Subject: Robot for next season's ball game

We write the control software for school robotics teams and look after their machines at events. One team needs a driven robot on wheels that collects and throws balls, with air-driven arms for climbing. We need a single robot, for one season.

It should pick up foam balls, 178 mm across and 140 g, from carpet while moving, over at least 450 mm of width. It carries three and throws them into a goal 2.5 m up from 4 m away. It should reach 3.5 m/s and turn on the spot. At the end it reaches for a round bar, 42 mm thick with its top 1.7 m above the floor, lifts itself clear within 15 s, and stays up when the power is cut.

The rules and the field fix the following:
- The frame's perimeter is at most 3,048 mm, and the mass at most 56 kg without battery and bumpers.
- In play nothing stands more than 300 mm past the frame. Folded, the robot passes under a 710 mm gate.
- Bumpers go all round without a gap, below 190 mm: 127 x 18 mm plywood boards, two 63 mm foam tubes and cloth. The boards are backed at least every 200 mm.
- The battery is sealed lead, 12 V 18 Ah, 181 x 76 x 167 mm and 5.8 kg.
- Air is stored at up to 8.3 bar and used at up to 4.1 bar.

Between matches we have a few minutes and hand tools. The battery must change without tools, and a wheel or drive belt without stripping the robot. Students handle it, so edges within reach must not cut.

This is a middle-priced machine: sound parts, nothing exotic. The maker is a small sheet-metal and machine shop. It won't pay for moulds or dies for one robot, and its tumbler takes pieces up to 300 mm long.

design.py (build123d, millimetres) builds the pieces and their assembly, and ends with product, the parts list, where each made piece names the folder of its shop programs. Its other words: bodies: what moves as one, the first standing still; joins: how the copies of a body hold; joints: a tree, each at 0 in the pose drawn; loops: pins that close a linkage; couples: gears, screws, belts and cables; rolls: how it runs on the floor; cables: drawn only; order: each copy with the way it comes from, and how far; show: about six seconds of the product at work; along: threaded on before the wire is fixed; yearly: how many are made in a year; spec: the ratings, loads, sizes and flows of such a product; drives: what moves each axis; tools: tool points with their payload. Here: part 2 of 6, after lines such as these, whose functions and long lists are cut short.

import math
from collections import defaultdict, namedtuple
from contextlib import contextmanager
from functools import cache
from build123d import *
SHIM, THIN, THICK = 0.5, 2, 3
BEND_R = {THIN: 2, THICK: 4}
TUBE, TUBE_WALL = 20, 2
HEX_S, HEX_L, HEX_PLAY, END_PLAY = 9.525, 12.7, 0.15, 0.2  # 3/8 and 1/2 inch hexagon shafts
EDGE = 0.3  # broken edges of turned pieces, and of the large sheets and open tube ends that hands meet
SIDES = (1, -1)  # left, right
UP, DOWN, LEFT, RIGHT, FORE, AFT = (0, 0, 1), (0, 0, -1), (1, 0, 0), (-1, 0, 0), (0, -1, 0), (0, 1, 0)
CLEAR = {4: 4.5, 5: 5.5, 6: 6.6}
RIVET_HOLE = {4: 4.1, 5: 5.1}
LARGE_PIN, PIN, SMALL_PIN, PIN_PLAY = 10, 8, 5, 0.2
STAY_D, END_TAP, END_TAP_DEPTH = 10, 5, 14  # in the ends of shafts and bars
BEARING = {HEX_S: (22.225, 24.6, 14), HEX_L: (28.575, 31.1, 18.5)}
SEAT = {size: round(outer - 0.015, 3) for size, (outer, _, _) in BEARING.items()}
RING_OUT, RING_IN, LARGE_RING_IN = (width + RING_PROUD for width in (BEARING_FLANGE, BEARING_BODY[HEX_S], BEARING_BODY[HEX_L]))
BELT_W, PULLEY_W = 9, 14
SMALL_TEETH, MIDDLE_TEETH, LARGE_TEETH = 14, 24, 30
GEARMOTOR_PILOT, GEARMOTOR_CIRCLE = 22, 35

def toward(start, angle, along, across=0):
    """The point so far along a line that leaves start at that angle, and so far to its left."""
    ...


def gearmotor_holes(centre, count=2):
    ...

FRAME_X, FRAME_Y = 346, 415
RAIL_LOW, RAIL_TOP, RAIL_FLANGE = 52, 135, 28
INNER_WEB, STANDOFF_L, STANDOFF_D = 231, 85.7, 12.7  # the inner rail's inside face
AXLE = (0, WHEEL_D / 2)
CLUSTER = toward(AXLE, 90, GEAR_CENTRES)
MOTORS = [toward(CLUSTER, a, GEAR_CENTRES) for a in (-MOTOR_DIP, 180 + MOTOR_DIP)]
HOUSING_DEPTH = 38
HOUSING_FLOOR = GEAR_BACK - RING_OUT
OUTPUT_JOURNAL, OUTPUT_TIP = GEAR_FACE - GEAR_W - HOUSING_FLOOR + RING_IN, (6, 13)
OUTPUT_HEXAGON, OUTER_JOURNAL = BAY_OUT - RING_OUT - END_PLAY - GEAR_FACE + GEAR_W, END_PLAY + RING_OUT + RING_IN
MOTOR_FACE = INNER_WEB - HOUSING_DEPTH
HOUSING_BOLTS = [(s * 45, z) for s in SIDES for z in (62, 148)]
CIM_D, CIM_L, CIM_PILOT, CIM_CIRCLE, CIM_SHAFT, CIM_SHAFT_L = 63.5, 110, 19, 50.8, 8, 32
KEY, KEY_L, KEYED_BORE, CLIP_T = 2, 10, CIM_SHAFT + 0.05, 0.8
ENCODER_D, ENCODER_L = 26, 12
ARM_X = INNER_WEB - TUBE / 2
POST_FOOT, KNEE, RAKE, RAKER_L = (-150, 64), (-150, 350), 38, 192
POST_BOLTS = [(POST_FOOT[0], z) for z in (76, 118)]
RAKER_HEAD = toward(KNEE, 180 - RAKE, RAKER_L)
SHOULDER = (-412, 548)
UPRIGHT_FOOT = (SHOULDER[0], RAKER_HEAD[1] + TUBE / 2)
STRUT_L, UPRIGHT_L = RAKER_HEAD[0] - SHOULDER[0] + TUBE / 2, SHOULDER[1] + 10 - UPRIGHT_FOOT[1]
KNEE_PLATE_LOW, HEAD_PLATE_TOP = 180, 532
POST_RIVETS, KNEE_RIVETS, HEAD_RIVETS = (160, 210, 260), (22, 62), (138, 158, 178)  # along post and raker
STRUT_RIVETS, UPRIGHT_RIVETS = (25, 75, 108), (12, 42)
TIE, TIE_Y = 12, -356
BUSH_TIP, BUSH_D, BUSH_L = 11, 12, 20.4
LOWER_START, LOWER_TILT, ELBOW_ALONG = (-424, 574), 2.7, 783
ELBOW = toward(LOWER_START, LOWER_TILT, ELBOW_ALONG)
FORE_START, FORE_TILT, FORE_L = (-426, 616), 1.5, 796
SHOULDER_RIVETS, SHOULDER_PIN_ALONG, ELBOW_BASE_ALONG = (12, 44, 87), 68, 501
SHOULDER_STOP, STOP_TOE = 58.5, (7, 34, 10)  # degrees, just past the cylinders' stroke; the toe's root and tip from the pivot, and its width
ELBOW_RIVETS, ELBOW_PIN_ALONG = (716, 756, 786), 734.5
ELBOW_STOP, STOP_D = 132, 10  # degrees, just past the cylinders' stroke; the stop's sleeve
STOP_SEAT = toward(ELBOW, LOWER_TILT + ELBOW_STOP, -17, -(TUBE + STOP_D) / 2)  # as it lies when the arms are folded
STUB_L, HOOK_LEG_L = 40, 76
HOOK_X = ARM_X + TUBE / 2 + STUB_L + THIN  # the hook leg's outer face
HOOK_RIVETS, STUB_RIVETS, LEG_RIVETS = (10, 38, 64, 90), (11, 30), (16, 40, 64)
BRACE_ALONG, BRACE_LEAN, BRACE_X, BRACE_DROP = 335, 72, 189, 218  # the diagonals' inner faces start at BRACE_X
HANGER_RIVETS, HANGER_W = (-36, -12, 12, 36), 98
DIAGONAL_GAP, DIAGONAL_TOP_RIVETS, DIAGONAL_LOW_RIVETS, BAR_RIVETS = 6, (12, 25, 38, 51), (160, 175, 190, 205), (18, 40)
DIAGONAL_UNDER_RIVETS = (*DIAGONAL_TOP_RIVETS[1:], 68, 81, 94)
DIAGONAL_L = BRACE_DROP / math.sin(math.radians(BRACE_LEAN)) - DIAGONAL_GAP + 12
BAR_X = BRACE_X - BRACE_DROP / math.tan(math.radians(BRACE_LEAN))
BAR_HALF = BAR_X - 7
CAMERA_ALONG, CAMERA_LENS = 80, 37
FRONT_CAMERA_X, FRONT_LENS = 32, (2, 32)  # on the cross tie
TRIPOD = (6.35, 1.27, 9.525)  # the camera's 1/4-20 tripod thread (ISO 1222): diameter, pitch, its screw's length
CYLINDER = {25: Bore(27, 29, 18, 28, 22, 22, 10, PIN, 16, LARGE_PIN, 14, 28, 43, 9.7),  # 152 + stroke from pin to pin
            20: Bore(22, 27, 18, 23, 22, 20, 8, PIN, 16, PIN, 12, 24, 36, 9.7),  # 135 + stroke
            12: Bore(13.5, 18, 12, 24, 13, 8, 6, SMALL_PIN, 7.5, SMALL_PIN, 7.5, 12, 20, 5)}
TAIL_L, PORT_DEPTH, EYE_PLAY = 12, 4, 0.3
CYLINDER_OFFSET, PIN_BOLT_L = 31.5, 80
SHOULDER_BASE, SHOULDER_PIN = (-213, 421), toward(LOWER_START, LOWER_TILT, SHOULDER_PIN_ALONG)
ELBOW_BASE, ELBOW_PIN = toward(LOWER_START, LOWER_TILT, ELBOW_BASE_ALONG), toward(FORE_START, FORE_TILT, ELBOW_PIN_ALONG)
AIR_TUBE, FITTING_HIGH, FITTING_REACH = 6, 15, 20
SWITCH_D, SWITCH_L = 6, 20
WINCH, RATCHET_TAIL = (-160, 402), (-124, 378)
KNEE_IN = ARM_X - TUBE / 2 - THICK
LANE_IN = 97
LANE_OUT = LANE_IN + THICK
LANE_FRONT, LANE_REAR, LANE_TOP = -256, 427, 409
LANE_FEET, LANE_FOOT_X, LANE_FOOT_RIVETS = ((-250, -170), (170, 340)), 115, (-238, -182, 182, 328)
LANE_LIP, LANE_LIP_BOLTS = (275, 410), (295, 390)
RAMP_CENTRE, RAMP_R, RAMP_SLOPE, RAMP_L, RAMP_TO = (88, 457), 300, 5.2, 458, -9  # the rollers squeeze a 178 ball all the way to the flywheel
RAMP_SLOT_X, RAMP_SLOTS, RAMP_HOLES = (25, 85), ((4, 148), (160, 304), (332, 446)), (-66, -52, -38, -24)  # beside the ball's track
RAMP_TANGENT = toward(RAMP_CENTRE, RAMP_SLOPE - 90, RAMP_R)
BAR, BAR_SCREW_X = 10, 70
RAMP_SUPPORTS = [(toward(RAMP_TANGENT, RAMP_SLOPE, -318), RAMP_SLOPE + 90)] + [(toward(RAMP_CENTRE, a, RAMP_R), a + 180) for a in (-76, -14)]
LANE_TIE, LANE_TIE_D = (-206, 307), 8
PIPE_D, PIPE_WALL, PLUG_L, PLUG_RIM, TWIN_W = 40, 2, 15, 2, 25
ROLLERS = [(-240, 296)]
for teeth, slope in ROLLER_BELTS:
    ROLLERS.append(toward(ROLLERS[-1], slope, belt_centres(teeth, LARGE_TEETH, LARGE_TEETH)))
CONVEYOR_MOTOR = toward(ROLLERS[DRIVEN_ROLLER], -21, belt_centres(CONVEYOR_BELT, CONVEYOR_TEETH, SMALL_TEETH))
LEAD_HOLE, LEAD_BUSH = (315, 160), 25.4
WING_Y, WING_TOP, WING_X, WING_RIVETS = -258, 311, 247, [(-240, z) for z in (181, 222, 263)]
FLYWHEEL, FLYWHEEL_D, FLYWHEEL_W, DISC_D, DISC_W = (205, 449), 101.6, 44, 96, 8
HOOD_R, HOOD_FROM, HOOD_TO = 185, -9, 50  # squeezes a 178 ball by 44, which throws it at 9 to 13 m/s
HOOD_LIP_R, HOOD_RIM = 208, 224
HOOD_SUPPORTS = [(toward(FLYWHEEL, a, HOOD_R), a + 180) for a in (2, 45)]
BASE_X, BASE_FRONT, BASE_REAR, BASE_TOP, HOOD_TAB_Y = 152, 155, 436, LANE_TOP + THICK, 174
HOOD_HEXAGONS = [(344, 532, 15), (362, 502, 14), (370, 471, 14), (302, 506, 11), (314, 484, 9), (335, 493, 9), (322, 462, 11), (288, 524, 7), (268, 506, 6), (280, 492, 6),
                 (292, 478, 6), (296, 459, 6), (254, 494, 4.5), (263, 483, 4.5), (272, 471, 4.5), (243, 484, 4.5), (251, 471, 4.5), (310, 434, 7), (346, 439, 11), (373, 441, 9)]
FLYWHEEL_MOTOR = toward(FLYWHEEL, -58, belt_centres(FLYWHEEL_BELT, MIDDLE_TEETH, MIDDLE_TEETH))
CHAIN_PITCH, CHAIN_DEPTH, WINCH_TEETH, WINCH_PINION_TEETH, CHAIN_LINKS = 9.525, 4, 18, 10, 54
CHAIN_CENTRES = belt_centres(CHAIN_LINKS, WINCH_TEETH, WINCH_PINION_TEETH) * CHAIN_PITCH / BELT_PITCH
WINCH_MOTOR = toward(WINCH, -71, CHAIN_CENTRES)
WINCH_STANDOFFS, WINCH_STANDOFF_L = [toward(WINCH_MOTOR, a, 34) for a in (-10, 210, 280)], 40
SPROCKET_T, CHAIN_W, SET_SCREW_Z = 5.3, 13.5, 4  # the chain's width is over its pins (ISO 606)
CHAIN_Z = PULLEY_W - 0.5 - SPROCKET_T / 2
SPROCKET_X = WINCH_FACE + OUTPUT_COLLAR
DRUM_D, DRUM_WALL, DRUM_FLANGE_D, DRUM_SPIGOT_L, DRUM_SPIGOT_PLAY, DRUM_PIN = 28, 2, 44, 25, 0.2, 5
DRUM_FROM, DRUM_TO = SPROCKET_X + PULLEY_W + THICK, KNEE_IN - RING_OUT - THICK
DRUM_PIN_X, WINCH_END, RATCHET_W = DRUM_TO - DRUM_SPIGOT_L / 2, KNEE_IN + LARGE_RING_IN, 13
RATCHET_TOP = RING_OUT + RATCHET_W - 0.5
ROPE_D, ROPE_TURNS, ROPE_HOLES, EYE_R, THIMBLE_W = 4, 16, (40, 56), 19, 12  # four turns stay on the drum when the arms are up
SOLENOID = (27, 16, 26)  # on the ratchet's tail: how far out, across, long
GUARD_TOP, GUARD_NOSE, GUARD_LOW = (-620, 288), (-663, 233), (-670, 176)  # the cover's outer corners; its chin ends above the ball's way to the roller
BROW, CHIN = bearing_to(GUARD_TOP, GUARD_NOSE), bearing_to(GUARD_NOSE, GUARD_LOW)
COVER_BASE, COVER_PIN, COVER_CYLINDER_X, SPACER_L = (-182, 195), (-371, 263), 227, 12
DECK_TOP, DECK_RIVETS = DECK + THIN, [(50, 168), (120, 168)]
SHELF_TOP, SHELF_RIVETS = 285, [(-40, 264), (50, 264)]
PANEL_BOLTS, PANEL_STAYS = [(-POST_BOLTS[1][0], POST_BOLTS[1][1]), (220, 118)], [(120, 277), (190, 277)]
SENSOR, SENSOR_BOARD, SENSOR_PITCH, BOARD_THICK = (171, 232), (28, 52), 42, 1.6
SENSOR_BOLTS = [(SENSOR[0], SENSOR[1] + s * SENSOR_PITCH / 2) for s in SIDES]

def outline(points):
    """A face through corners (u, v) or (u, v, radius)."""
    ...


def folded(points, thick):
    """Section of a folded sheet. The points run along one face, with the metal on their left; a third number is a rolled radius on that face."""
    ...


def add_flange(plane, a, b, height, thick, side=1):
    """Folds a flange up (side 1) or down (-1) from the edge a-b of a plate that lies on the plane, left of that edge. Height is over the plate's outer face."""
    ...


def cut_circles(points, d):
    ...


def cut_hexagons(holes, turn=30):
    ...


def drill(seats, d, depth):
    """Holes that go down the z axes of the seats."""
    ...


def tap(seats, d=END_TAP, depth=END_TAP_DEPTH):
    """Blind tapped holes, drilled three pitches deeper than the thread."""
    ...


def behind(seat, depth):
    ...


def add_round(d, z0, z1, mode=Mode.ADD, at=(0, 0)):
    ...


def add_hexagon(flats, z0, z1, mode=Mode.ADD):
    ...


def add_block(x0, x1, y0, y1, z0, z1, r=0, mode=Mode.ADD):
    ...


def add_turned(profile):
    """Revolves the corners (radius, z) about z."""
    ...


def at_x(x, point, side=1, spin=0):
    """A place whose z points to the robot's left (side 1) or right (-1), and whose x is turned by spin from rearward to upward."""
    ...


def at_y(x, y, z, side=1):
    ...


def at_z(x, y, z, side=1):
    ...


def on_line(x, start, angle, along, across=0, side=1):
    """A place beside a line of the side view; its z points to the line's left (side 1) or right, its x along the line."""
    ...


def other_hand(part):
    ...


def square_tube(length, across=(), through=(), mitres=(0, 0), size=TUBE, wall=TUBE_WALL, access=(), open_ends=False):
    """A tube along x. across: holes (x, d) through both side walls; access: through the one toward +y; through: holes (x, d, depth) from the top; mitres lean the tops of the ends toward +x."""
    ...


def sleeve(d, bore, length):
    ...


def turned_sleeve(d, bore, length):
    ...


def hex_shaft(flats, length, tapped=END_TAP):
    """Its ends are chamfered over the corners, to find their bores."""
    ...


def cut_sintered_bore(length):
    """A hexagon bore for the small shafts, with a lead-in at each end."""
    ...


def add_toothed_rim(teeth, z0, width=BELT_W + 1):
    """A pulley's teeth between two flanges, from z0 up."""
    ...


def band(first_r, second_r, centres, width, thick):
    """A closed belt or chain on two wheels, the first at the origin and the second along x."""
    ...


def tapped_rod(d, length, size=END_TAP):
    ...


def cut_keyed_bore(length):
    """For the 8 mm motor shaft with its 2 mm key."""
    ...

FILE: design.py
@cache
def make_cluster_shaft():
    return hex_shaft(HEX_S, INNER_WEB - HOUSING_FLOOR + 2 * RING_IN, 0)


@cache
def make_output_shaft():
    """Zero is the shoulder behind the gear. Its two shoulders lie between the bearings of housing and outer rail, and its tip turns the encoder."""
    with BuildPart() as shaft:
        add(hex_shaft(HEX_L, OUTPUT_HEXAGON, 0))
        add_round(HEX_S, -OUTPUT_JOURNAL, OUTPUT_HEXAGON + OUTER_JOURNAL)
        add_round(OUTPUT_TIP[0], -OUTPUT_JOURNAL - OUTPUT_TIP[1], -OUTPUT_JOURNAL)
        ends = shaft.edges().sort_by(Axis.Z)
        chamfer([ends[0], ends[-1]], EDGE)
    return shaft.part


@cache
def make_gearbox_housing():
    """Zero is on the motors' face, the outside of the floor."""
    floor = HOUSING_FLOOR - MOTOR_FACE
    half = [(20, 37, 20), (52, 53, 8), (56, 102, 30), (52, 157, 8)]
    room = [(17, 41, 20), (36, 54, 6), (39, 70, 4), (48, 74, 4), (52, 102, 20), (48, 135, 4), (38, 140, 4), (30, 153, 6)]
    with BuildPart() as housing:
        with BuildSketch():
            add(outline(half + [(-y, z, r) for y, z, r in half[::-1]]))
            with Locations((0, MOTORS[0][1])), GridLocations(0, 12, 1, 4):
                RectangleRounded(140, 3, 1)
            cut_circles(HOUSING_BOLTS, CLEAR[5])
            cut_circles([AXLE, CLUSTER], SEAT[HEX_S])
            cut_circles(MOTORS, CIM_PILOT + 0.3)
            cut_circles([(y, z + s * CIM_CIRCLE / 2) for y, z in MOTORS for s in SIDES], CLEAR[5])
        extrude(amount=HOUSING_DEPTH)
        extrude(Plane.XY.offset(floor) * outline(room + [(-y, z, r) for y, z, r in room[::-1]]), amount=HOUSING_DEPTH, mode=Mode.SUBTRACT)
    return housing.part


@cache
def make_cim_case(length=CIM_L):
    with BuildPart() as case:
        add_turned([(0, -length - 5), (11, -length - 5), (12, -length), (CIM_D / 2 - 3, -length), (CIM_D / 2, 3 - length), (CIM_D / 2, 0), (CIM_PILOT / 2, 0), (CIM_PILOT / 2, 1.5), (0, 1.5)])
        add_round(CIM_SHAFT + 0.1, -30, 2, Mode.SUBTRACT)
        drill([Pos(s * CIM_CIRCLE / 2, 0) for s in SIDES], 5, 12)
    return case.part


@cache
def make_cim_shaft():
    with BuildPart() as shaft:
        add_round(CIM_SHAFT, -30, CIM_SHAFT_L)
        add_block(CIM_SHAFT / 2 - KEY / 2, CIM_SHAFT, -KEY / 2, KEY / 2, 5, CIM_SHAFT_L, mode=Mode.SUBTRACT)
    return shaft.part


@cache
def make_key():
    with BuildPart() as key:
        add_block(CIM_SHAFT / 2 - KEY / 2, CIM_SHAFT / 2 + KEY / 2, -KEY / 2, KEY / 2, 0, KEY_L)
    return key.part


@cache
def make_push_clip():
    return sleeve(13, CIM_SHAFT, CLIP_T)


@cache
def make_encoder():
    with BuildPart() as encoder:
        add_round(ENCODER_D, 0, ENCODER_L)
        add_block(-7, 7, -17, 0, 3, ENCODER_L)
        add_round(6.4, 0, 9, Mode.SUBTRACT)
    return encoder.part


# ---------------------------------------------------------------- arm stands

def rivet_holes(places, d=4):
    return [(x, RIVET_HOLE[d]) for x in places]


def on_raker(along, across=0):
    """across is toward the raker's upper side."""
    return toward(KNEE, 180 - RAKE, along, -across)


KNEE_POINTS = [toward(POST_FOOT, 90, s) for s in POST_RIVETS] + [on_raker(s) for s in KNEE_RIVETS]
HEAD_POINTS = [on_raker(s) for s in HEAD_RIVETS] + [toward(RAKER_HEAD, 180, s) for s in STRUT_RIVETS] + [toward(UPRIGHT_FOOT, 90, s) for s in UPRIGHT_RIVETS]
SHOULDER_POINTS = [toward(LOWER_START, LOWER_TILT, s) for s in SHOULDER_RIVETS]
ELBOW_POINTS = [toward(FORE_START, FORE_TILT, s) for s in ELBOW_RIVETS]
KNEE_MITRE, HEAD_MITRE = (90 - RAKE) / 2, RAKE / 2


@cache
def make_post():
    return square_tube(KNEE[1] - POST_FOOT[1], rivet_holes(POST_RIVETS) + [(z - POST_FOOT[1], CLEAR[5]) for _, z in POST_BOLTS], mitres=(0, -KNEE_MITRE))


@cache
def make_raker():
    return square_tube(RAKER_L, rivet_holes(KNEE_RIVETS + HEAD_RIVETS), mitres=(KNEE_MITRE, -HEAD_MITRE))


@cache
def make_strut():
    return square_tube(STRUT_L, rivet_holes(STRUT_RIVETS), [(RAKER_HEAD[0] - TIE_Y, CLEAR[4], TUBE)], (HEAD_MITRE, 0))


@cache
def make_shoulder_upright():
    pivot = SHOULDER[1] - UPRIGHT_FOOT[1]
    return square_tube(UPRIGHT_L, rivet_holes(UPRIGHT_RIVETS) + [(pivot, BUSH_TIP)], access=[(pivot, BUSH_D)])


def knee_plate(inner):
    """Joins post and raker, and carries the shoulder cylinders' pin; the inner one also the winch and the cover cylinder."""
    front, back = POST_FOOT[0] - TUBE / 2, POST_FOOT[0] + TUBE / 2
    ear = [(back, 340, 10), (RATCHET_TAIL[0] + 12, 368, 8), (RATCHET_TAIL[0] + 10, 392, 10), (WINCH[0] + 14, WINCH[1] + 25, 18), (WINCH[0] - 20, WINCH[1] + 24, 20)]
    lug = [(front, COVER_BASE[1] + 22, 8), (COVER_BASE[0] - 9, COVER_BASE[1] + 7, 7), (COVER_BASE[0] - 9, KNEE_PLATE_LOW + 5, 7)]
    with BuildPart() as plate:
        with BuildSketch():
            add(outline([(back, KNEE_PLATE_LOW, 3), *(ear if inner else [(back, KNEE[1] + 14, 20)]), (*on_raker(96, 31), 12), (*on_raker(116, 26), 10), (*on_raker(124, 10), 3),
                         (*on_raker(124, -10), 3), (*on_raker(40, -10), 20), (front, KNEE[1] - 40, 30), *(lug if inner else []), (front, KNEE_PLATE_LOW, 0 if inner else 3)]))
            cut_circles(KNEE_POINTS, RIVET_HOLE[4])
            cut_circles([SHOULDER_BASE], PIN + PIN_PLAY)
            if inner:
                cut_circles([WINCH], SEAT[HEX_L])
                cut_circles([RATCHET_TAIL], CLEAR[5])
                cut_circles([COVER_BASE], SMALL_PIN + PIN_PLAY)
        extrude(amount=THICK)
    return plate.part


@cache
def make_inner_knee_plate():
    return knee_plate(True)


@cache
def make_outer_knee_plate():
    return knee_plate(False)


@cache
def make_head_plate():
    front, low, sill = SHOULDER[0] - TUBE / 2, RAKER_HEAD[1] - TUBE / 2, UPRIGHT_FOOT[1]
    with BuildPart() as plate:
        with BuildSketch():
            add(outline([(front, low, 2), (RAKER_HEAD[0] - 3, low, 10), (*on_raker(128, -10), 2), (*on_raker(128, 10), 2), (*on_raker(RAKER_L - 6, 22), 20),
                         (front + TUBE + 2, HEAD_PLATE_TOP, 4), (front, HEAD_PLATE_TOP, 2)]))
            add(outline([(front + TUBE, sill - 0.5, 3), (TIE_Y + 52, sill - 0.5, 3), (front + TUBE, HEAD_PLATE_TOP - 12, 3)]), mode=Mode.SUBTRACT)
            cut_circles(HEAD_POINTS, RIVET_HOLE[4])
        extrude(amount=THIN)
    return plate.part


@cache
def make_cross_tie():
    return square_tube(2 * ARM_X + TUBE, through=[(TUBE / 2 + x, CLEAR[4], TIE) for x in (0, 2 * ARM_X)], size=TIE)


@cache
def make_post_plug():
    """Keeps the post's foot from being crushed by its screws."""
    half, length = TUBE / 2 - TUBE_WALL - 0.1, POST_BOLTS[1][1] - POST_FOOT[1] + 12
    with BuildPart() as plug:
        add_block(0, length, -half, half, -half, half)
        chamfer(plug.edges().group_by(Axis.X)[-1], 1)
        drill([at_y(z - POST_FOOT[1], half, 0) for _, z in POST_BOLTS], CLEAR[5], 2 * half)
    return plug.part


@cache
def make_pivot_bush():
    """Its tip is pressed into a tube's far wall up to the shoulder, and its rear end into the near wall."""
    bore, tip, waist, seat, wall = (PIN + 0.05) / 2, (BUSH_TIP + 0.04) / 2, (BUSH_D - 0.1) / 2, (BUSH_D + 0.04) / 2, (BUSH_L - TUBE) / 2 + TUBE_WALL
    with BuildPart() as bush:
        add_turned([(bore, 0), (tip - EDGE, 0), (tip, EDGE), (tip, wall), (waist, wall), (waist, BUSH_L - wall - 1), (seat, BUSH_L - wall - 1), (seat, BUSH_L - EDGE), (seat - EDGE, BUSH_L), (bore, BUSH_L)])
    return bush.part


# ---------------------------------------------------------------- arms

@cache
def make_lower_arm():
    pins = [(SHOULDER_PIN_ALONG, LARGE_PIN + PIN_PLAY), (ELBOW_BASE_ALONG, PIN + PIN_PLAY), (ELBOW_ALONG, BUSH_TIP)]
    return square_tube(ELBOW_ALONG + 10.5, rivet_holes(SHOULDER_RIVETS) + pins, access=[(ELBOW_ALONG, BUSH_D)], open_ends=True)


@cache
def make_forearm():
    top = [(s, RIVET_HOLE[4], TUBE) for s in HOOK_RIVETS + tuple(BRACE_ALONG + s for s in HANGER_RIVETS)]
    return square_tube(FORE_L, rivet_holes(ELBOW_RIVETS + (10, 55, 100)) + [(ELBOW_PIN_ALONG, PIN + PIN_PLAY)], top, open_ends=True)


@cache
def make_shoulder_gusset():
    """Its toe meets the front edge of the head plate, and stops the arm."""
    along = lambda s, t, r: (*toward(LOWER_START, LOWER_TILT, s, t), r)
    toe = lambda s, t, r: (*toward(SHOULDER, 270 - SHOULDER_STOP, s, -TUBE / 2 - t), r)
    root, tip, wide = STOP_TOE
    with BuildPart() as gusset:
        with BuildSketch():
            add(outline([along(0, 10, 2), toe(tip, wide, 3), toe(tip, 0, 2), toe(root, 0, 2), (SHOULDER[0] - 11, SHOULDER[1] - 11, 10), (SHOULDER[0] + 11, SHOULDER[1] - 11, 10), along(28, -10, 12), along(96, -10, 2), along(96, 10, 2)]))
            cut_circles(SHOULDER_POINTS, RIVET_HOLE[4])
            cut_circles([SHOULDER], PIN + PIN_PLAY)
            cut_circles([SHOULDER_PIN], LARGE_PIN + PIN_PLAY)
        extrude(amount=THIN)
    return gusset.part


@cache
def make_elbow_gusset():
    along = lambda s, t, r: (*toward(FORE_START, FORE_TILT, s, t), r)
    with BuildPart() as gusset:
        with BuildSketch():
            add(outline([along(706, 10, 2), along(706, -10, 2), along(760, -10, 10), (ELBOW[0] - 13, ELBOW[1] - 15, 11), (ELBOW[0] + 31, ELBOW[1] - 15, 11), (ELBOW[0] + 31, ELBOW[1] + 8, 9), along(FORE_L, 10, 2)]))
            cut_circles(ELBOW_POINTS, RIVET_HOLE[4])
            cut_circles([ELBOW, ELBOW_PIN], PIN + PIN_PLAY)
            cut_circles([STOP_SEAT], CLEAR[5])
        extrude(amount=THIN)
    return gusset.part


def gusset_shim(start, tilt, span, rivets, pin, d):
    """Lies under a gusset, and gives the joint its side play."""
    with BuildPart() as shim:
        with BuildSketch():
            add(outline([(*toward(start, tilt, s, t * TUBE / 2), 2) for s, t in zip(span + span[::-1], (-1, -1, 1, 1))]))
            cut_circles(rivets, RIVET_HOLE[4])
            cut_circles([pin], d + PIN_PLAY)
        extrude(amount=SHIM)
    return shim.part


@cache
def make_shoulder_shim():
    return gusset_shim(LOWER_START, LOWER_TILT, (1, 96), SHOULDER_POINTS, SHOULDER_PIN, LARGE_PIN)


@cache
def make_elbow_shim():
    return gusset_shim(FORE_START, FORE_TILT, (706, FORE_L - 3), ELBOW_POINTS, ELBOW_PIN, PIN)


@cache
def make_elbow_stop():
    """Lies between two elbow gussets, and meets the lower arm's underside when the elbow is open."""
    return turned_sleeve(STOP_D, CLEAR[5], TUBE + 2 * SHIM)


@cache
def make_hook_stub():
    return square_tube(STUB_L, through=[(s, RIVET_HOLE[4], depth) for s, depth in zip(STUB_RIVETS, (TUBE, TUBE_WALL))])


@cache
def make_hook_leg():
    return square_tube(HOOK_LEG_L, through=[(s, RIVET_HOLE[4], TUBE) for s in LEG_RIVETS])


# The hook and the brace are drawn with y along the forearm, from its tip for the hook and from the brace's own middle for the brace, and z up from the forearm's top face.
HOOK_TOP_SEATS = [Pos(ARM_X, s, THIN) for s in HOOK_RIVETS] + [Pos(ARM_X + TUBE / 2 + s, TUBE / 2, THIN) for s in STUB_RIVETS]
HOOK_SIDE_SEATS = [at_x(HOOK_X + THIN, (TUBE / 2, -TUBE - s)) for s in LEG_RIVETS]
HOOK_UNDER_SEATS = [behind(seat, TUBE + 2 * THIN) for seat in HOOK_TOP_SEATS[:-1] + HOOK_SIDE_SEATS]


@cache
def make_left_hook():
    inside, edge, low = ARM_X - TUBE / 2, HOOK_X - BEND_R[THIN], -TUBE - HOOK_LEG_L
    with BuildPart() as hook:
        with BuildSketch():
            add(outline([(inside, 0, 2), (edge, 0), (edge, TUBE), (edge - 3, TUBE + 3, 3), (inside + TUBE + 4, 100, 3), (inside, 100, 2)]))
            add(outline([(inside + TUBE + 1, TUBE + 2, 2), (edge - 13, TUBE + 2, 2), (inside + TUBE + 1, 78, 2)]), mode=Mode.SUBTRACT)
        extrude(amount=THIN)
        add_flange(Plane.XY, (edge, 0), (edge, TUBE), TUBE, THIN, -1)
        with BuildSketch(Plane.YZ.offset(HOOK_X)):  # the barb that catches the bar
            add(outline([(0, THIN - TUBE), (0, low - 2, 4), (30, low - 22, 10), (56, low - 18, 3), (54, low - 8, 3), (34, low - 6, 8), (TUBE, low + 14, 10), (TUBE, THIN - TUBE)]))
        extrude(amount=THIN)
        drill(HOOK_TOP_SEATS + HOOK_SIDE_SEATS, RIVET_HOLE[4], THIN)
    return hook.part


@cache
def make_right_hook():
    return other_hand(make_left_hook())


@cache
def make_left_hook_knee():
    """Lies under the forearm and inside the leg. With the hook's plate it boxes the corner that carries the robot."""
    inside, edge, web = ARM_X - TUBE / 2, HOOK_X - TUBE - BEND_R[THIN] - THIN, Plane.XY.offset(-TUBE - THIN)
    with BuildPart() as knee:
        extrude(web * outline([(inside, 0, 2), (edge, 0), (edge, TUBE + 3, 3), (inside + TUBE, 100, 3), (inside, 100, 2)]), amount=THIN)
        add_flange(web, (edge, 0), (edge, TUBE), HOOK_LEG_L, THIN, -1)
        drill(HOOK_UNDER_SEATS, RIVET_HOLE[4], THIN)
    return knee.part


@cache
def make_right_hook_knee():
    return other_hand(make_left_hook_knee())


def on_diagonal(along, lift=0):
    """A place on the left diagonal's inner face, in the brace's own plane y = 0."""
    x, z = toward((BRACE_X, 0), 180 + BRACE_LEAN, DIAGONAL_GAP + along, -lift)
    down, normal = toward((0, 0), 180 + BRACE_LEAN, 1), toward((0, 0), 90 + BRACE_LEAN, 1)
    return Plane((x, 0, z), x_dir=(down[0], 0, down[1]), z_dir=(normal[0], 0, normal[1])).location


HANGER_SEATS = [Pos(ARM_X, s, THIN) for s in HANGER_RIVETS] + [on_diagonal(s, THIN) for s in DIAGONAL_TOP_RIVETS]
STRAP_SEATS = [on_diagonal(s, THIN) for s in DIAGONAL_LOW_RIVETS] + [Pos(BAR_X - s, 0, THIN - BRACE_DROP) for s in BAR_RIVETS]
UNDER_HANGER_SEATS = [behind(seat, TUBE + 2 * THIN) for seat in HANGER_SEATS[:len(HANGER_RIVETS)] + [on_diagonal(s, THIN) for s in DIAGONAL_UNDER_RIVETS]]
UNDER_STRAP_SEATS = [behind(seat, TUBE + 2 * THIN) for seat in STRAP_SEATS]


def outside_diagonal(z):
    """The point (x, z) of the left diagonal's outer face at that height."""
    lean = math.radians(BRACE_LEAN)
    return BRACE_X + TUBE / math.sin(lean) + z / math.tan(lean), z


@cache
def make_under_hanger():
    """With the hanger above the forearm, it carries the rope's pull from the diagonal into the tube."""
    end, taper_from, face = DIAGONAL_UNDER_RIVETS[-1] + 10, 14, Plane(on_diagonal(0, -TUBE - THIN))
    tip = on_diagonal(end, -TUBE).position
    with BuildPart() as hanger:
        extrude(Plane.XZ * folded([(ARM_X + TUBE / 2, -TUBE), outside_diagonal(-TUBE), (tip.X, tip.Z)], THIN), amount=HANGER_W / 2, both=True)
        for s in SIDES:
            extrude(face * outline([(taper_from, s * HANGER_W / 2), (end, s * TUBE / 2), (end, s * HANGER_W / 2)]), amount=THIN, mode=Mode.SUBTRACT)
            extrude(face * outline([(20, s * TUBE / 2, 2), (80, s * TUBE / 2, 2), (20, s * 36, 2)]), amount=THIN, mode=Mode.SUBTRACT)
        drill(UNDER_HANGER_SEATS, RIVET_HOLE[4], THIN)
    return hanger.part


@cache
def make_under_strap():
    """Keeps the bar from twisting under the rope."""
    tip, low = on_diagonal(DIAGONAL_LOW_RIVETS[0] - 10, -TUBE).position, -BRACE_DROP - TUBE
    with BuildPart() as strap:
        extrude(Plane.XZ * folded([(tip.X, tip.Z), outside_diagonal(low), (BAR_X - BAR_RIVETS[-1] - 10, low)], THIN), amount=TUBE / 2, both=True)
        drill(UNDER_STRAP_SEATS, RIVET_HOLE[4], THIN)
    return strap.part


@cache
def make_brace_hanger():
    end, taper_from = DIAGONAL_TOP_RIVETS[-1] + 10, -2
    tip = on_diagonal(end).position
    with BuildPart() as hanger:
        extrude(Plane.XZ * folded([(tip.X, tip.Z), (BRACE_X, 0), (ARM_X + TUBE / 2, 0)], THIN), amount=HANGER_W / 2, both=True)
        for s in SIDES:
            extrude(Plane(on_diagonal(0)) * outline([(taper_from, s * HANGER_W / 2), (end, s * TUBE / 2), (end, s * HANGER_W / 2)]), amount=THIN, mode=Mode.SUBTRACT)
            extrude(Plane(on_diagonal(0)) * outline([(4, s * TUBE / 2, 2), (48, s * TUBE / 2, 2), (4, s * 37, 2)]), amount=THIN, mode=Mode.SUBTRACT)
        drill(HANGER_SEATS, RIVET_HOLE[4], THIN)
    return hanger.part


@cache
def make_brace_strap():
    tip = on_diagonal(DIAGONAL_LOW_RIVETS[0] - 10).position
    with BuildPart() as strap:
        extrude(Plane.XZ * folded([(BAR_X - BAR_RIVETS[-1] - 10, -BRACE_DROP), (BAR_X, -BRACE_DROP), (tip.X, tip.Z)], THIN), amount=TUBE / 2, both=True)
        drill(STRAP_SEATS, RIVET_HOLE[4], THIN)
    return strap.part


@cache
def make_brace_diagonal():
    both = DIAGONAL_UNDER_RIVETS + DIAGONAL_LOW_RIVETS
    holes = [(s, RIVET_HOLE[4], TUBE if s in both else TUBE_WALL) for s in sorted({*DIAGONAL_TOP_RIVETS, *both})]
    return square_tube(DIAGONAL_L, [(CAMERA_ALONG, CLEAR[6])], holes, access=[(CAMERA_ALONG, 10)])


@cache
def make_brace_bar():
    return square_tube(2 * BAR_HALF, through=[(BAR_HALF + side * (BAR_X - s), RIVET_HOLE[4], TUBE) for side in SIDES for s in BAR_RIVETS])


@cache
def make_rope_thimble():
    """Sits on the middle of the brace's bar, and gives the rope's eye a round groove."""
    hole = TUBE / 2 + 0.2
    with BuildPart() as thimble:
        Cylinder(EYE_R + 3, THIMBLE_W)
        Torus(EYE_R, ROPE_D / 2 + 0.2, mode=Mode.SUBTRACT)
        revolve(Plane.XZ * outline([(EYE_R, -ROPE_D / 2 - 0.2), (EYE_R + 3, -ROPE_D), (EYE_R + 3, ROPE_D), (EYE_R, ROPE_D / 2 + 0.2)]), Axis.Z, mode=Mode.SUBTRACT)
        add_block(-hole, hole, -hole, hole, -THIMBLE_W / 2, THIMBLE_W / 2, mode=Mode.SUBTRACT)
    return thimble.part


@cache
def make_rope_eye():
    with BuildPart() as eye:
        Torus(EYE_R - 0.2, ROPE_D / 2)
    return eye.part


@cache
def make_camera():
    with BuildPart() as camera:
        add_block(CAMERA_LENS - 29, CAMERA_LENS + 29, -15, 15, 0, 26, 12)
        fillet(camera.edges().group_by(Axis.Z)[-1], 4)
        add_block(-6, 16, -6, 6, 0, 10, 3)
        add_round(16, 24, 26, Mode.SUBTRACT, (CAMERA_LENS, 0))
        drill([at_z(0, 0, 0, -1)], TRIPOD[0], 8)
    return camera.part


@cache
def make_camera_screw():
    d, _, length = TRIPOD
    with BuildPart() as screw:
        add_turned([(0, -length), (d / 2 - 0.6, -length), (d / 2, 0.6 - length), (d / 2, 0), (0.75 * d, 0), (0.75 * d, d), (0, d)])
        add_hexagon(0.75 * d, 0.45 * d, d, Mode.SUBTRACT)
    return screw.part


@cache
def make_cable_tie(w=TUBE, h=TUBE):
    """Round a section of that size, with its head toward x."""
    with BuildPart() as tie:
        add_block(-w / 2 - 1, w / 2 + 1, -h / 2 - 1, h / 2 + 1, -2.4, 2.4, 1)
        add_block(w / 2, w / 2 + 5, h / 2 - 6, h / 2, -3.5, 3.5)
        add_block(-w / 2, w / 2, -h / 2, h / 2, -4, 4, mode=Mode.SUBTRACT)
    return tie.part


@cache
def make_tie_mount():
    with BuildPart() as mount:
        add_block(-9.5, 9.5, -9.5, 9.5, 0, 2, 1.5)
        add_block(-5, 5, -5, 5, 2, 4.5, 1)
        for w, l in ((5, 2.5), (2.5, 5)):
            add_block(-w, w, -l, l, 2, 3.5, mode=Mode.SUBTRACT)
    return mount.part


@cache
def make_front_camera():
    """Zero is on the cross tie. The case is clamped at its tilt between the cheeks of its stand, and a cable tie goes through the foot."""
    y, z = FRONT_LENS
    with BuildPart() as camera:
        add_block(-19, 19, -TIE / 2, 34, 0, THIN, 3)
        add_block(-4, 4, TIE / 2, TIE / 2 + 2, 0, THIN, mode=Mode.SUBTRACT)
        add_block(-8, 8, y + 10, y + 22, THIN, 12)
        add_block(-19, 19, y + 2, y + 22, 12, 14)
        for x in (-19, 17):
            extrude(Plane.YZ.offset(x) * outline([(y + 2, 14), (y + 22, 14), (y + 24, z + 9, 10), (y, z + 9, 10)]), amount=2, dir=LEFT)
        add_block(-14, 14, y, y + 20, z - 14, z + 14, 2)
        with Locations((0, y + 12, z)):
            Cylinder(3, 41, rotation=(0, 90, 0))
    return camera.part


@cache
def make_front_lens():
    with BuildPart() as lens:
        add_turned([(0, 0), (7, 0), (7, 9), (5, 9), (4, 7.5), (0, 8)])
    return lens.part


def pin_spacer(length, pin=PIN):
    return turned_sleeve(pin + 4, pin + PIN_PLAY, length)


def arm_spacer(eye, plates, pin=PIN):
    """From the plates on an arm's tube to a cylinder's eye of that width."""
    return pin_spacer(CYLINDER_OFFSET - eye / 2 - EYE_PLAY - TUBE / 2 - plates, pin)


@cache
def make_short_pin_spacer():
    return arm_spacer(CYLINDER[25].tang, THICK)


@cache
def make_pin_spacer():
    return arm_spacer(CYLINDER[20].eye_w, THIN + SHIM)


@cache
def make_long_pin_spacer():
    return arm_spacer(CYLINDER[20].tang, 0)


@cache
def make_large_pin_spacer():
    return arm_spacer(CYLINDER[25].eye_w, THIN + SHIM, LARGE_PIN)


# ---------------------------------------------------------------- air cylinders: along z from the rear pin, which lies along y; the ports face x

def barrel_ends(size):
    bore, stroke, _ = size
    start = TAIL_L + CYLINDER[bore].cap_l
    return start, start + stroke + CYLINDER[bore].piston_l


def cut_port(c, z):
    """A flat and a port in the cap that starts at z."""
    add_block(c.cap / 2 - 1.5, c.cap, -c.cap, c.cap, z, z + c.cap_l, mode=Mode.SUBTRACT)
    drill([at_x(c.cap / 2 - 1.5, (0, z + c.cap_l / 2))], c.port, PORT_DEPTH + 2)


@cache
def make_tail_cap(bore):
    c = CYLINDER[bore]
    r = c.tail_pin + 1
    with BuildPart() as tail:
        add_round(c.cap, TAIL_L, TAIL_L + c.cap_l)
        chamfer(tail.edges().filter_by(GeomType.CIRCLE).sort_by(Axis.Z)[0], 2)
        extrude(Plane.XZ * outline([(-r, TAIL_L + 2), (-r, -r, r), (r, -r, r), (r, TAIL_L + 2)]), amount=c.tang / 2, both=True)
        drill([at_y(0, c.tang / 2, 0)], c.tail_pin + 0.05, c.tang)
        cut_port(c, TAIL_L)
    return tail.part


@cache
def make_nose_cap(bore):
    c = CYLINDER[bore]
    guide, end = c.rod / 2 + 0.05, c.cap_l + c.nose_l
    with BuildPart() as head:
        add_turned([(guide, 0), (c.cap / 2, 0), (c.cap / 2, c.cap_l - 1), (c.cap / 2 - 1, c.cap_l), (c.nose / 2, c.cap_l), (c.nose / 2, end - 1), (c.nose / 2 - 1, end), (guide, end)])
        cut_port(c, 0)
    return head.part


@cache
def make_barrel(size):
    start, end = barrel_ends(size)
    with BuildPart() as barrel:
        add_round(CYLINDER[size[0]].barrel, start, end)
        add_round(size[0], start, end, Mode.SUBTRACT)
    return barrel.part


@cache
def make_piston_rod(size):
    """As it lies when the cylinder is closed, with its lock nut and rod eye."""
    bore, _, closed = size
    c, start = CYLINDER[bore], barrel_ends(size)[0]
    with BuildPart() as piston:
        add_round(bore - 0.1, start, start + c.piston_l)
        add_round(c.rod, start, closed - c.eye_l)
        add_hexagon(1.6 * c.rod, closed - c.eye_l - c.rod / 2, closed - c.eye_l)
        add_round(c.eye_w - 0.5, closed - c.eye_l, closed)
        with Locations(at_y(0, 0, closed)):
            Cylinder(c.eye_d / 2, c.eye_w)
        drill([at_y(0, c.eye_w / 2, closed)], c.eye_pin + 0.05, c.eye_w)
    return piston.part


@cache
def make_reed_switch():
    with BuildPart() as switch:
        add_round(SWITCH_D, -SWITCH_L / 2, SWITCH_L / 2)
    return switch.part


@cache
def make_switch_tie(bore):
    d = CYLINDER[bore].barrel
    return band(d / 2, SWITCH_D / 2, (d + SWITCH_D) / 2, 3.6, 1)

@cache
def make_elbow_fitting(port):
    """A push-in elbow with a throttle, for 6 mm tube; the tube leaves along x."""
    with BuildPart() as fitting:
        add_round(port, -PORT_DEPTH, 0)
        add_hexagon(11 if port > 5 else 8, 0, 5)
        add_round(11.5, 5, FITTING_HIGH + 7)
        add_round(5, FITTING_HIGH + 7, FITTING_HIGH + 12)
        with Locations(at_x(FITTING_REACH / 2, (0, FITTING_HIGH))):
            Cylinder(5.5, FITTING_REACH)
        drill([at_x(FITTING_REACH, (0, FITTING_HIGH))], AIR_TUBE, 10)
    return fitting.part


# ---------------------------------------------------------------- lane, conveyor and shooter

def bar_centre(support, thick):
    point, normal = support
    return toward(point, normal, -thick - BAR / 2)


def support_seats(supports):
    return [on_line(s * BAR_SCREW_X, point, normal - 90, 0) for point, normal in supports for s in SIDES]


def cut_gearmotor_seat(centre, count=2):
    cut_circles([centre], GEARMOTOR_PILOT + 0.3)
    cut_circles(gearmotor_holes(centre, count), CLEAR[4])


def lane_side(side):
    reach = BEND_R[THICK] + THICK
    web, low, top = Plane.YZ.offset(LANE_IN if side > 0 else -LANE_OUT), RAIL_LOW + reach, LANE_TOP - reach
    arch, window_end = 128, -70 if side > 0 else -150
    if side > 0:
        low_windows = [[(190, 156), (398, 156), (398, 215), (310, 205), (250, 186), (190, 186)]]
    else:
        low_windows = [[(190, 156), (290, 156), (290, 200), (250, 186), (190, 186)], [(-40, 259), (100, 259), (100, 296), (-40, 282)], [(330, 240), (405, 240), (405, 276), (340, 276)],
                       [(-136, 240), (-54, 240), (-54, 284), (-136, 276)], [(122, 292), (216, 292), (244, 358), (180, 330)]]
    with BuildPart() as plate:
        with BuildSketch(web):
            add(outline([(LANE_FRONT, low), (-arch - 25, low, 3), (-arch, 140, 10), (arch, 140, 10), (arch + 25, low, 3), (345, low), (350, 144, 5), (FRAME_Y - 5, 144, 5), (FRAME_Y - 5, 190, 5), (LANE_REAR, 210, 5), (LANE_REAR, top, 3),
                         (198, top, 20), (135, 368, 40), (70, 343, 40), (-70, 318, 40), (LANE_FRONT, 314, 3)]))
            for window in (*low_windows, [(-218, 190), (window_end, 200), (window_end, 280), (-218, 272)], [(-40, 185), (150, 195), (150, 245), (-40, 245)],
                           [(195, 200), (225, 200), (305, 386), (275, 386)], [(255, 215), (282, 222), (352, 386), (328, 386)],
                           [(-240, 76), (-170, 76), (-157, 112), (-240, 112)], [(-240, 131), (-150, 131), (-142, 152), (-60, 156), (-60, 180), (-240, 172)],
                           [(178, 78), (328, 78), (332, 132), (165, 143)], [(345, 290), (405, 290), (405, 345), (368, 345)]):
                add(outline([(*p, 5) for p in window]), mode=Mode.SUBTRACT)
            cut_circles(ROLLERS, SEAT[HEX_S])
            cut_circles([bar_centre(s, THIN) for s in RAMP_SUPPORTS], CLEAR[5])
            cut_circles(WING_RIVETS, RIVET_HOLE[4])
            cut_circles([LANE_TIE], CLEAR[4])
            if side > 0:
                cut_gearmotor_seat(CONVEYOR_MOTOR)
                cut_circles(SHELF_RIVETS + DECK_RIVETS, RIVET_HOLE[4])
                cut_circles(PANEL_STAYS, 12)  # a driver reaches the stays' screws through these
                cut_circles([SENSOR], 28)  # so that an empty lane throws no light back to the sensor
            else:
                cut_circles([FLYWHEEL_MOTOR], CIM_PILOT + 0.3)
                cut_circles([toward(FLYWHEEL_MOTOR, a, CIM_CIRCLE / 2) for a in (0, 180)] + WINCH_STANDOFFS + PANEL_STAYS, CLEAR[5])
                cut_circles(SENSOR_BOLTS, CLEAR[4])
                cut_circles([SENSOR], 20)
                cut_circles([LEAD_HOLE], LEAD_BUSH)
        extrude(amount=THICK)
        for a, b in LANE_FEET:
            add_flange(web, (a, low), (b, low), RAIL_FLANGE, THICK, side)
        add_flange(web, (LANE_LIP[1], top), (LANE_LIP[0], top), RAIL_FLANGE, THICK, side)
        drill([Pos(side * LANE_FOOT_X, y, RAIL_LOW + THICK) for y in LANE_FOOT_RIVETS], RIVET_HOLE[4], THICK)
        drill([Pos(side * LANE_FOOT_X, y, LANE_TOP) for y in LANE_LIP_BOLTS], CLEAR[5], THICK)
    return plate.part


@cache
def make_left_lane_side():
    return lane_side(1)


@cache
def make_right_lane_side():
    return lane_side(-1)


@cache
def make_lead_bush():
    r = LEAD_BUSH / 2
    with BuildPart() as bush:
        add_turned([(r - 2, 1.5), (r + 1.5, 1.5), (r + 1.5, 0), (r - 0.1, 0), (r - 0.1, -THICK - 0.1), (r + 0.5, -THICK - 0.1), (r - 0.8, -THICK - 4), (r - 2, -THICK - 4)])
    return bush.part


@cache
def make_lane_bar():
    with BuildPart() as bar:
        add_block(-BAR / 2, BAR / 2, -BAR / 2, BAR / 2, 0, 2 * LANE_IN)
        tap([at_z(0, 0, 2 * LANE_IN), at_z(0, 0, 0, -1)])
        drill([at_x(BAR / 2, (0, LANE_IN + s * BAR_SCREW_X)) for s in SIDES], 4, BAR)
    return bar.part


@cache
def make_ramp():
    corner = toward(RAMP_TANGENT, RAMP_SLOPE, RAMP_R * math.tan(math.radians(90 + RAMP_TO - RAMP_SLOPE) / 2))
    near, far = RAMP_SLOT_X
    with BuildPart() as ramp:
        extrude(Plane.YZ * folded([toward(RAMP_CENTRE, RAMP_TO, RAMP_R, 3), (*corner, RAMP_R), toward(RAMP_TANGENT, RAMP_SLOPE, -RAMP_L)], THIN), amount=LANE_IN - 0.5, both=True)
        drill([seat * Pos(0, 0, 1) for seat in support_seats(RAMP_SUPPORTS)], CLEAR[4], THIN + 2)
        with BuildSketch(Plane(on_line(0, RAMP_TANGENT, RAMP_SLOPE, 0))):
            for start, end in RAMP_SLOTS:
                with Locations((-(start + end) / 2, 0)), GridLocations(0, near + far, 1, 2):
                    RectangleRounded(end - start, far - near, 12)
        extrude(amount=-THIN, mode=Mode.SUBTRACT)
        drill([on_line(s * (near + far) / 2, RAMP_CENTRE, a + 90, 0, 5 - RAMP_R) for s in SIDES for a in RAMP_HOLES], far - near, 10)
    return ramp.part


@cache
def make_lane_tie():
    return tapped_rod(LANE_TIE_D, 2 * LANE_IN, 4)


@cache
def make_hood():
    half = (HOOD_TO - HOOD_FROM) / 2
    corner = toward(FLYWHEEL, HOOD_FROM + half, HOOD_R / math.cos(math.radians(half)))
    lip = [toward(FLYWHEEL, HOOD_TO, r, 11) for r in (HOOD_LIP_R, HOOD_R)]
    with BuildPart() as hood:
        extrude(Plane.YZ * folded([*lip, (*corner, HOOD_R), toward(FLYWHEEL, HOOD_FROM, HOOD_R, -2)], THICK), amount=LANE_IN - 0.5, both=True)
        drill([seat * Pos(0, 0, 1) for seat in support_seats(HOOD_SUPPORTS)], CLEAR[4], THICK + 2)
    return hood.part


@cache
def make_left_hood_side():
    web, low, rim = Plane.YZ.offset(LANE_IN), BASE_TOP + BEND_R[THICK] + THICK, HOOD_RIM
    with BuildPart() as plate:
        with BuildSketch(web):
            add(outline([(BASE_FRONT + 3, low), (FLYWHEEL[0] + rim, low), (*toward(FLYWHEEL, 14, rim + 7), 150), (*toward(FLYWHEEL, 36, rim + 4), 150), (*toward(FLYWHEEL, HOOD_TO + 2, rim - 4), 3),
                         (*toward(FLYWHEEL, HOOD_TO + 2, rim - 22), 3), (BASE_FRONT + 3, 474, 25)]))
            cut_circles([FLYWHEEL], SEAT[HEX_L])
            cut_circles([bar_centre(s, THICK) for s in HOOD_SUPPORTS], CLEAR[5])
            cut_hexagons(HOOD_HEXAGONS)
        extrude(amount=THICK)
        for a, b in ((HOOD_TAB_Y - 14, HOOD_TAB_Y + 14), LANE_LIP):
            add_flange(web, (a, low), (b, low), RAIL_FLANGE, THICK)
        drill([Pos(LANE_FOOT_X, y, BASE_TOP + THICK) for y in (HOOD_TAB_Y, *LANE_LIP_BOLTS)], CLEAR[5], THICK)
    return plate.part


@cache
def make_right_hood_side():
    return other_hand(make_left_hood_side())


@cache
def make_shooter_base():
    half = [(LANE_IN, LANE_LIP[1] + 2, 2), (LANE_IN, BASE_FRONT, 2), (BASE_X, BASE_FRONT, 12), (BASE_X, BASE_REAR, 12)]
    with BuildPart() as base:
        with BuildSketch(Plane.XY.offset(LANE_TOP)):
            add(outline(half + [(-x, y, r) for x, y, r in half[::-1]]))
            cut_circles([(s * LANE_FOOT_X, y) for s in SIDES for y in (HOOD_TAB_Y, *LANE_LIP_BOLTS)], CLEAR[5])
            add(outline([(x, y, 3) for x, y in ((-120, 194), (-102, 194), (-102, 264), (-120, 264))]), mode=Mode.SUBTRACT)  # for the belt
        extrude(amount=THICK)
    return base.part


@cache
def make_left_wing():
    face, inside, top = Plane.XZ.offset(-WING_Y), LANE_OUT + BEND_R[THICK] + THICK, WING_TOP - BEND_R[THICK] - THICK
    with BuildPart() as wing:
        extrude(face * outline([(inside, 142, 2), (170, 142, 5), (180, 210, 5), (207, 210, 8), (214, 245, 20), (232, 280, 20), (WING_X, 290, 5), (WING_X, top), (inside, top)]), amount=THICK)
        add_flange(face, (inside, 275), (inside, 150), 30, THICK, -1)
        add_flange(face, (WING_X, top), (inside + 4, top), 16, THICK, -1)
        drill([at_x(LANE_OUT + THICK, p) for p in WING_RIVETS], RIVET_HOLE[4], THICK)
    return wing.part


@cache
def make_right_wing():
    return other_hand(make_left_wing())


def pipe(length):
    return sleeve(PIPE_D, PIPE_D - 2 * PIPE_WALL, length)


@cache
def make_conveyor_pipe():
    return pipe(2 * (LANE_OUT - RING_IN) - TWIN_W - PLUG_RIM)


def add_spigot(z):
    """Goes into a roller's pipe, with room for glue."""
    r = PIPE_D / 2 - PIPE_WALL - 0.1
    add_turned([(0, z), (r, z), (r, z + PLUG_L - 1), (r - 1, z + PLUG_L), (0, z + PLUG_L)])
    add_round(28, z + 4, z + PLUG_L, Mode.SUBTRACT)
    add_round(17, z, z + PLUG_L)


@cache
def make_roller_plug():
    with BuildPart() as plug:
        add_round(BEARING[HEX_S][2], 0, 0.5)
        add_round(PIPE_D, 0.5, PLUG_RIM)
        add_spigot(PLUG_RIM)
        cut_sintered_bore(PLUG_RIM + PLUG_L)
    return plug.part


@cache
def make_roller_pulley():
    with BuildPart() as pulley:
        add_round(20, 0, 2)
        for z in (2, TWIN_W - 12):
            add_toothed_rim(LARGE_TEETH, z)
        add_spigot(TWIN_W)
        cut_sintered_bore(TWIN_W + PLUG_L)
    return pulley.part


def shaft_length(outer_face, pulleys=0):
    """Through two bearings and the pulleys outside them, a little short so that its screws clamp the stack."""
    return 2 * (outer_face + RING_OUT) + pulleys * PULLEY_W - END_PLAY


@cache
def make_conveyor_shaft():
    return hex_shaft(HEX_S, shaft_length(LANE_OUT))


@cache
def make_driven_conveyor_shaft():
    return hex_shaft(HEX_S, shaft_length(LANE_OUT, 1))


@cache
def make_roller_encoder():
    with BuildPart() as encoder:
        add_round(36, 0, 22)
        fillet(encoder.edges().sort_by(Axis.Z)[-1], 3)
        add_round(26, 0, 7, Mode.SUBTRACT)
    return encoder.part


@cache
def make_flywheel_shaft():
    return hex_shaft(HEX_L, shaft_length(LANE_OUT, 1), 6)


@cache
def make_flywheel():
    r = FLYWHEEL_D / 2
    with BuildPart() as wheel:
        add_turned([(0, 0), (13, 0), (13, 12), (r - 12, 12), (r - 12, 0), (r, 0, 3), (r, FLYWHEEL_W, 3), (r - 12, FLYWHEEL_W), (r - 12, FLYWHEEL_W - 12), (13, FLYWHEEL_W - 12), (13, FLYWHEEL_W), (0, FLYWHEEL_W)])
        add_hexagon(HEX_L + HEX_PLAY, 0, FLYWHEEL_W, Mode.SUBTRACT)
    return wheel.part


@cache
def make_inertia_disc():
    with BuildPart() as disc:
        add_round(DISC_D, 0, DISC_W)
        drill([Pos(*toward((0, 0), 30 + 60 * k, 26), DISC_W) for k in range(6)], 20, DISC_W)  # leaves the weight in the rim
        add_hexagon(HEX_L + HEX_PLAY, 0, DISC_W, Mode.SUBTRACT)
    return disc.part


@cache
def make_short_flywheel_spacer():
    return turned_sleeve(18, 14.8, LANE_OUT - LARGE_RING_IN - FLYWHEEL_W - DISC_W)


@cache
def make_long_flywheel_spacer():
    return turned_sleeve(18, 14.8, LANE_OUT - LARGE_RING_IN - FLYWHEEL_W)


@cache
def make_motor_pulley():
    with BuildPart() as pulley:
        add_toothed_rim(MIDDLE_TEETH, 1)
        add_round(18, 0, PULLEY_W)
        cut_keyed_bore(PULLEY_W)
    return pulley.part


# ---------------------------------------------------------------- winch

def sprocket_r(teeth):
    return CHAIN_PITCH / (2 * math.sin(math.pi / teeth)) - CHAIN_DEPTH / 2


@cache
def make_sprocket(teeth, flats):
    with BuildPart() as sprocket:
        with BuildSketch(Plane.XY.offset(CHAIN_Z - SPROCKET_T / 2)):
            Circle(sprocket_r(teeth))
            with PolarLocations(sprocket_r(teeth), teeth):
                Circle(3.2, mode=Mode.SUBTRACT)
        extrude(amount=SPROCKET_T)
        add_round(2.3 * flats - 3 * (flats == HEX_S), 0, PULLEY_W)
        add_hexagon(flats + HEX_PLAY, 0, PULLEY_W, Mode.SUBTRACT)
        if flats == HEX_L:
            drill([at_y(0, 20, SET_SCREW_Z)], 5, 20)
    return sprocket.part


@cache
def make_chain():
    return band(sprocket_r(WINCH_TEETH), sprocket_r(WINCH_PINION_TEETH), CHAIN_CENTRES, CHAIN_W, CHAIN_DEPTH)


@cache
def make_winch_shaft():
    with BuildPart() as shaft:
        add(hex_shaft(HEX_L, 2 * WINCH_END - END_PLAY, 6))
        drill([at_y(0, HEX_L / 2, WINCH_END + DRUM_PIN_X)], DRUM_PIN, HEX_L)
    return shaft.part


@cache
def make_winch_drum():
    """Stiffens the shaft under the rope, whose end is laced through the two countersunk holes and knotted."""
    seats = [at_y(0, DRUM_D / 2, x - DRUM_FROM) for x in ROPE_HOLES]
    with BuildPart() as drum:
        add(sleeve(DRUM_D, DRUM_D - 2 * DRUM_WALL, DRUM_TO - DRUM_FROM))
        drill([at_y(0, DRUM_D / 2, DRUM_PIN_X - DRUM_FROM)], DRUM_PIN, DRUM_D)
        drill(seats, ROPE_D + 1, DRUM_D / 2)
        with Locations(*seats):
            Cone(ROPE_D / 2, ROPE_D, ROPE_D / 2, align=(Align.CENTER, Align.CENTER, Align.MAX), mode=Mode.SUBTRACT)
    return drum.part


@cache
def make_drum_hub():
    spigot, flange, length = (DRUM_D - DRUM_SPIGOT_PLAY) / 2 - DRUM_WALL, DRUM_FLANGE_D / 2, DRUM_SPIGOT_L + THICK
    with BuildPart() as hub:
        add_turned([(0, 0), (spigot - EDGE, 0), (spigot, EDGE), (spigot, DRUM_SPIGOT_L), (flange, DRUM_SPIGOT_L), (flange, length - EDGE), (flange - EDGE, length), (0, length)])
        add_hexagon(HEX_L + HEX_PLAY, 0, length, Mode.SUBTRACT)
        drill([at_y(0, spigot, DRUM_SPIGOT_L / 2)], DRUM_PIN, 2 * spigot)
    return hub.part


@cache
def make_drum_pin():
    return sleeve(DRUM_PIN, DRUM_PIN - 2, DRUM_D)


@cache
def make_winch_spacer():
    return turned_sleeve(18, 14.8, SPROCKET_X + KNEE_IN - RING_OUT - RATCHET_W)


@cache
def make_rope_coil():
    return sleeve(DRUM_D + 2 * ROPE_D, DRUM_D, ROPE_TURNS * ROPE_D)


@cache
def make_ratchet_case():
    """Zero is on the knee plate, and the tail lies along x."""
    tail, low, (along, d, length) = math.dist(WINCH, RATCHET_TAIL), RING_OUT + 0.5, SOLENOID
    with BuildPart() as case:
        add_round(38, low, RATCHET_TOP)
        add_block(0, tail + 7, -7, 7, low, RATCHET_TOP, 6)
        add_round(12, 0, low, at=(tail, 0))
        add_round(d, RATCHET_TOP, RATCHET_TOP + length, at=(along, 0))
        add_round(22.1, 0, RATCHET_TOP, Mode.SUBTRACT)
        add_round(CLEAR[5], 0, RATCHET_TOP, Mode.SUBTRACT, (tail, 0))
    return case.part


@cache
def make_ratchet_ring():
    with BuildPart() as ring:
        add_round(22, RING_OUT, RING_OUT + RATCHET_W)
        add_hexagon(HEX_L + HEX_PLAY, 0, RING_OUT + RATCHET_W, Mode.SUBTRACT)
    return ring.part


@cache
def make_winch_motor_plate():
    with BuildPart() as plate:
        with BuildSketch():
            add(outline([(*toward(WINCH_MOTOR, a, r), 8) for a, r in ((-5, 47), (65, 32), (135, 32), (205, 47), (280, 47))]))
            cut_gearmotor_seat(WINCH_MOTOR, 4)
            cut_circles(WINCH_STANDOFFS, CLEAR[5])
        extrude(amount=THICK)
    return plate.part


@cache
def make_winch_standoff():
    return tapped_rod(STAY_D, WINCH_STANDOFF_L)


# ---------------------------------------------------------------- intake

GUARD_SEATS = ([on_line(x, GUARD_TOP, BROW, s, 0, -1) for x, s in ((246, 9), (246, 27), (246, 45), (269, 27), (269, 45))]
               + [on_line(x, GUARD_NOSE, CHIN, s, 0, -1) for x in (246, 269) for s in (17, 37)])
GUARD_HOLES = GUARD_SEATS + [on_line(269, GUARD_TOP, BROW, 9, 0, -1)]  # one at each corner stays empty
GUARD_SECTION = [toward(GUARD_TOP, BROW - 40, -14), GUARD_TOP, GUARD_NOSE, GUARD_LOW]


def on_both_ends(seats):
    return seats + mirrored(-1, seats)


def mirrored(side, seats):
    """The seats of the left side, on that side."""
    flip = lambda v: (side * v.X, v.Y, v.Z)
    return [Plane(flip(p.origin), x_dir=flip(p.x_dir), z_dir=flip(p.z_dir)).location for p in map(Plane, seats)]


def face_plane(start, angle):
    """A cover's outer face: x is the robot's, y runs along the face, and z into the metal."""
    return Plane((0, *start), x_dir=LEFT, z_dir=(0, *toward((0, 0), angle, 0, 1)))
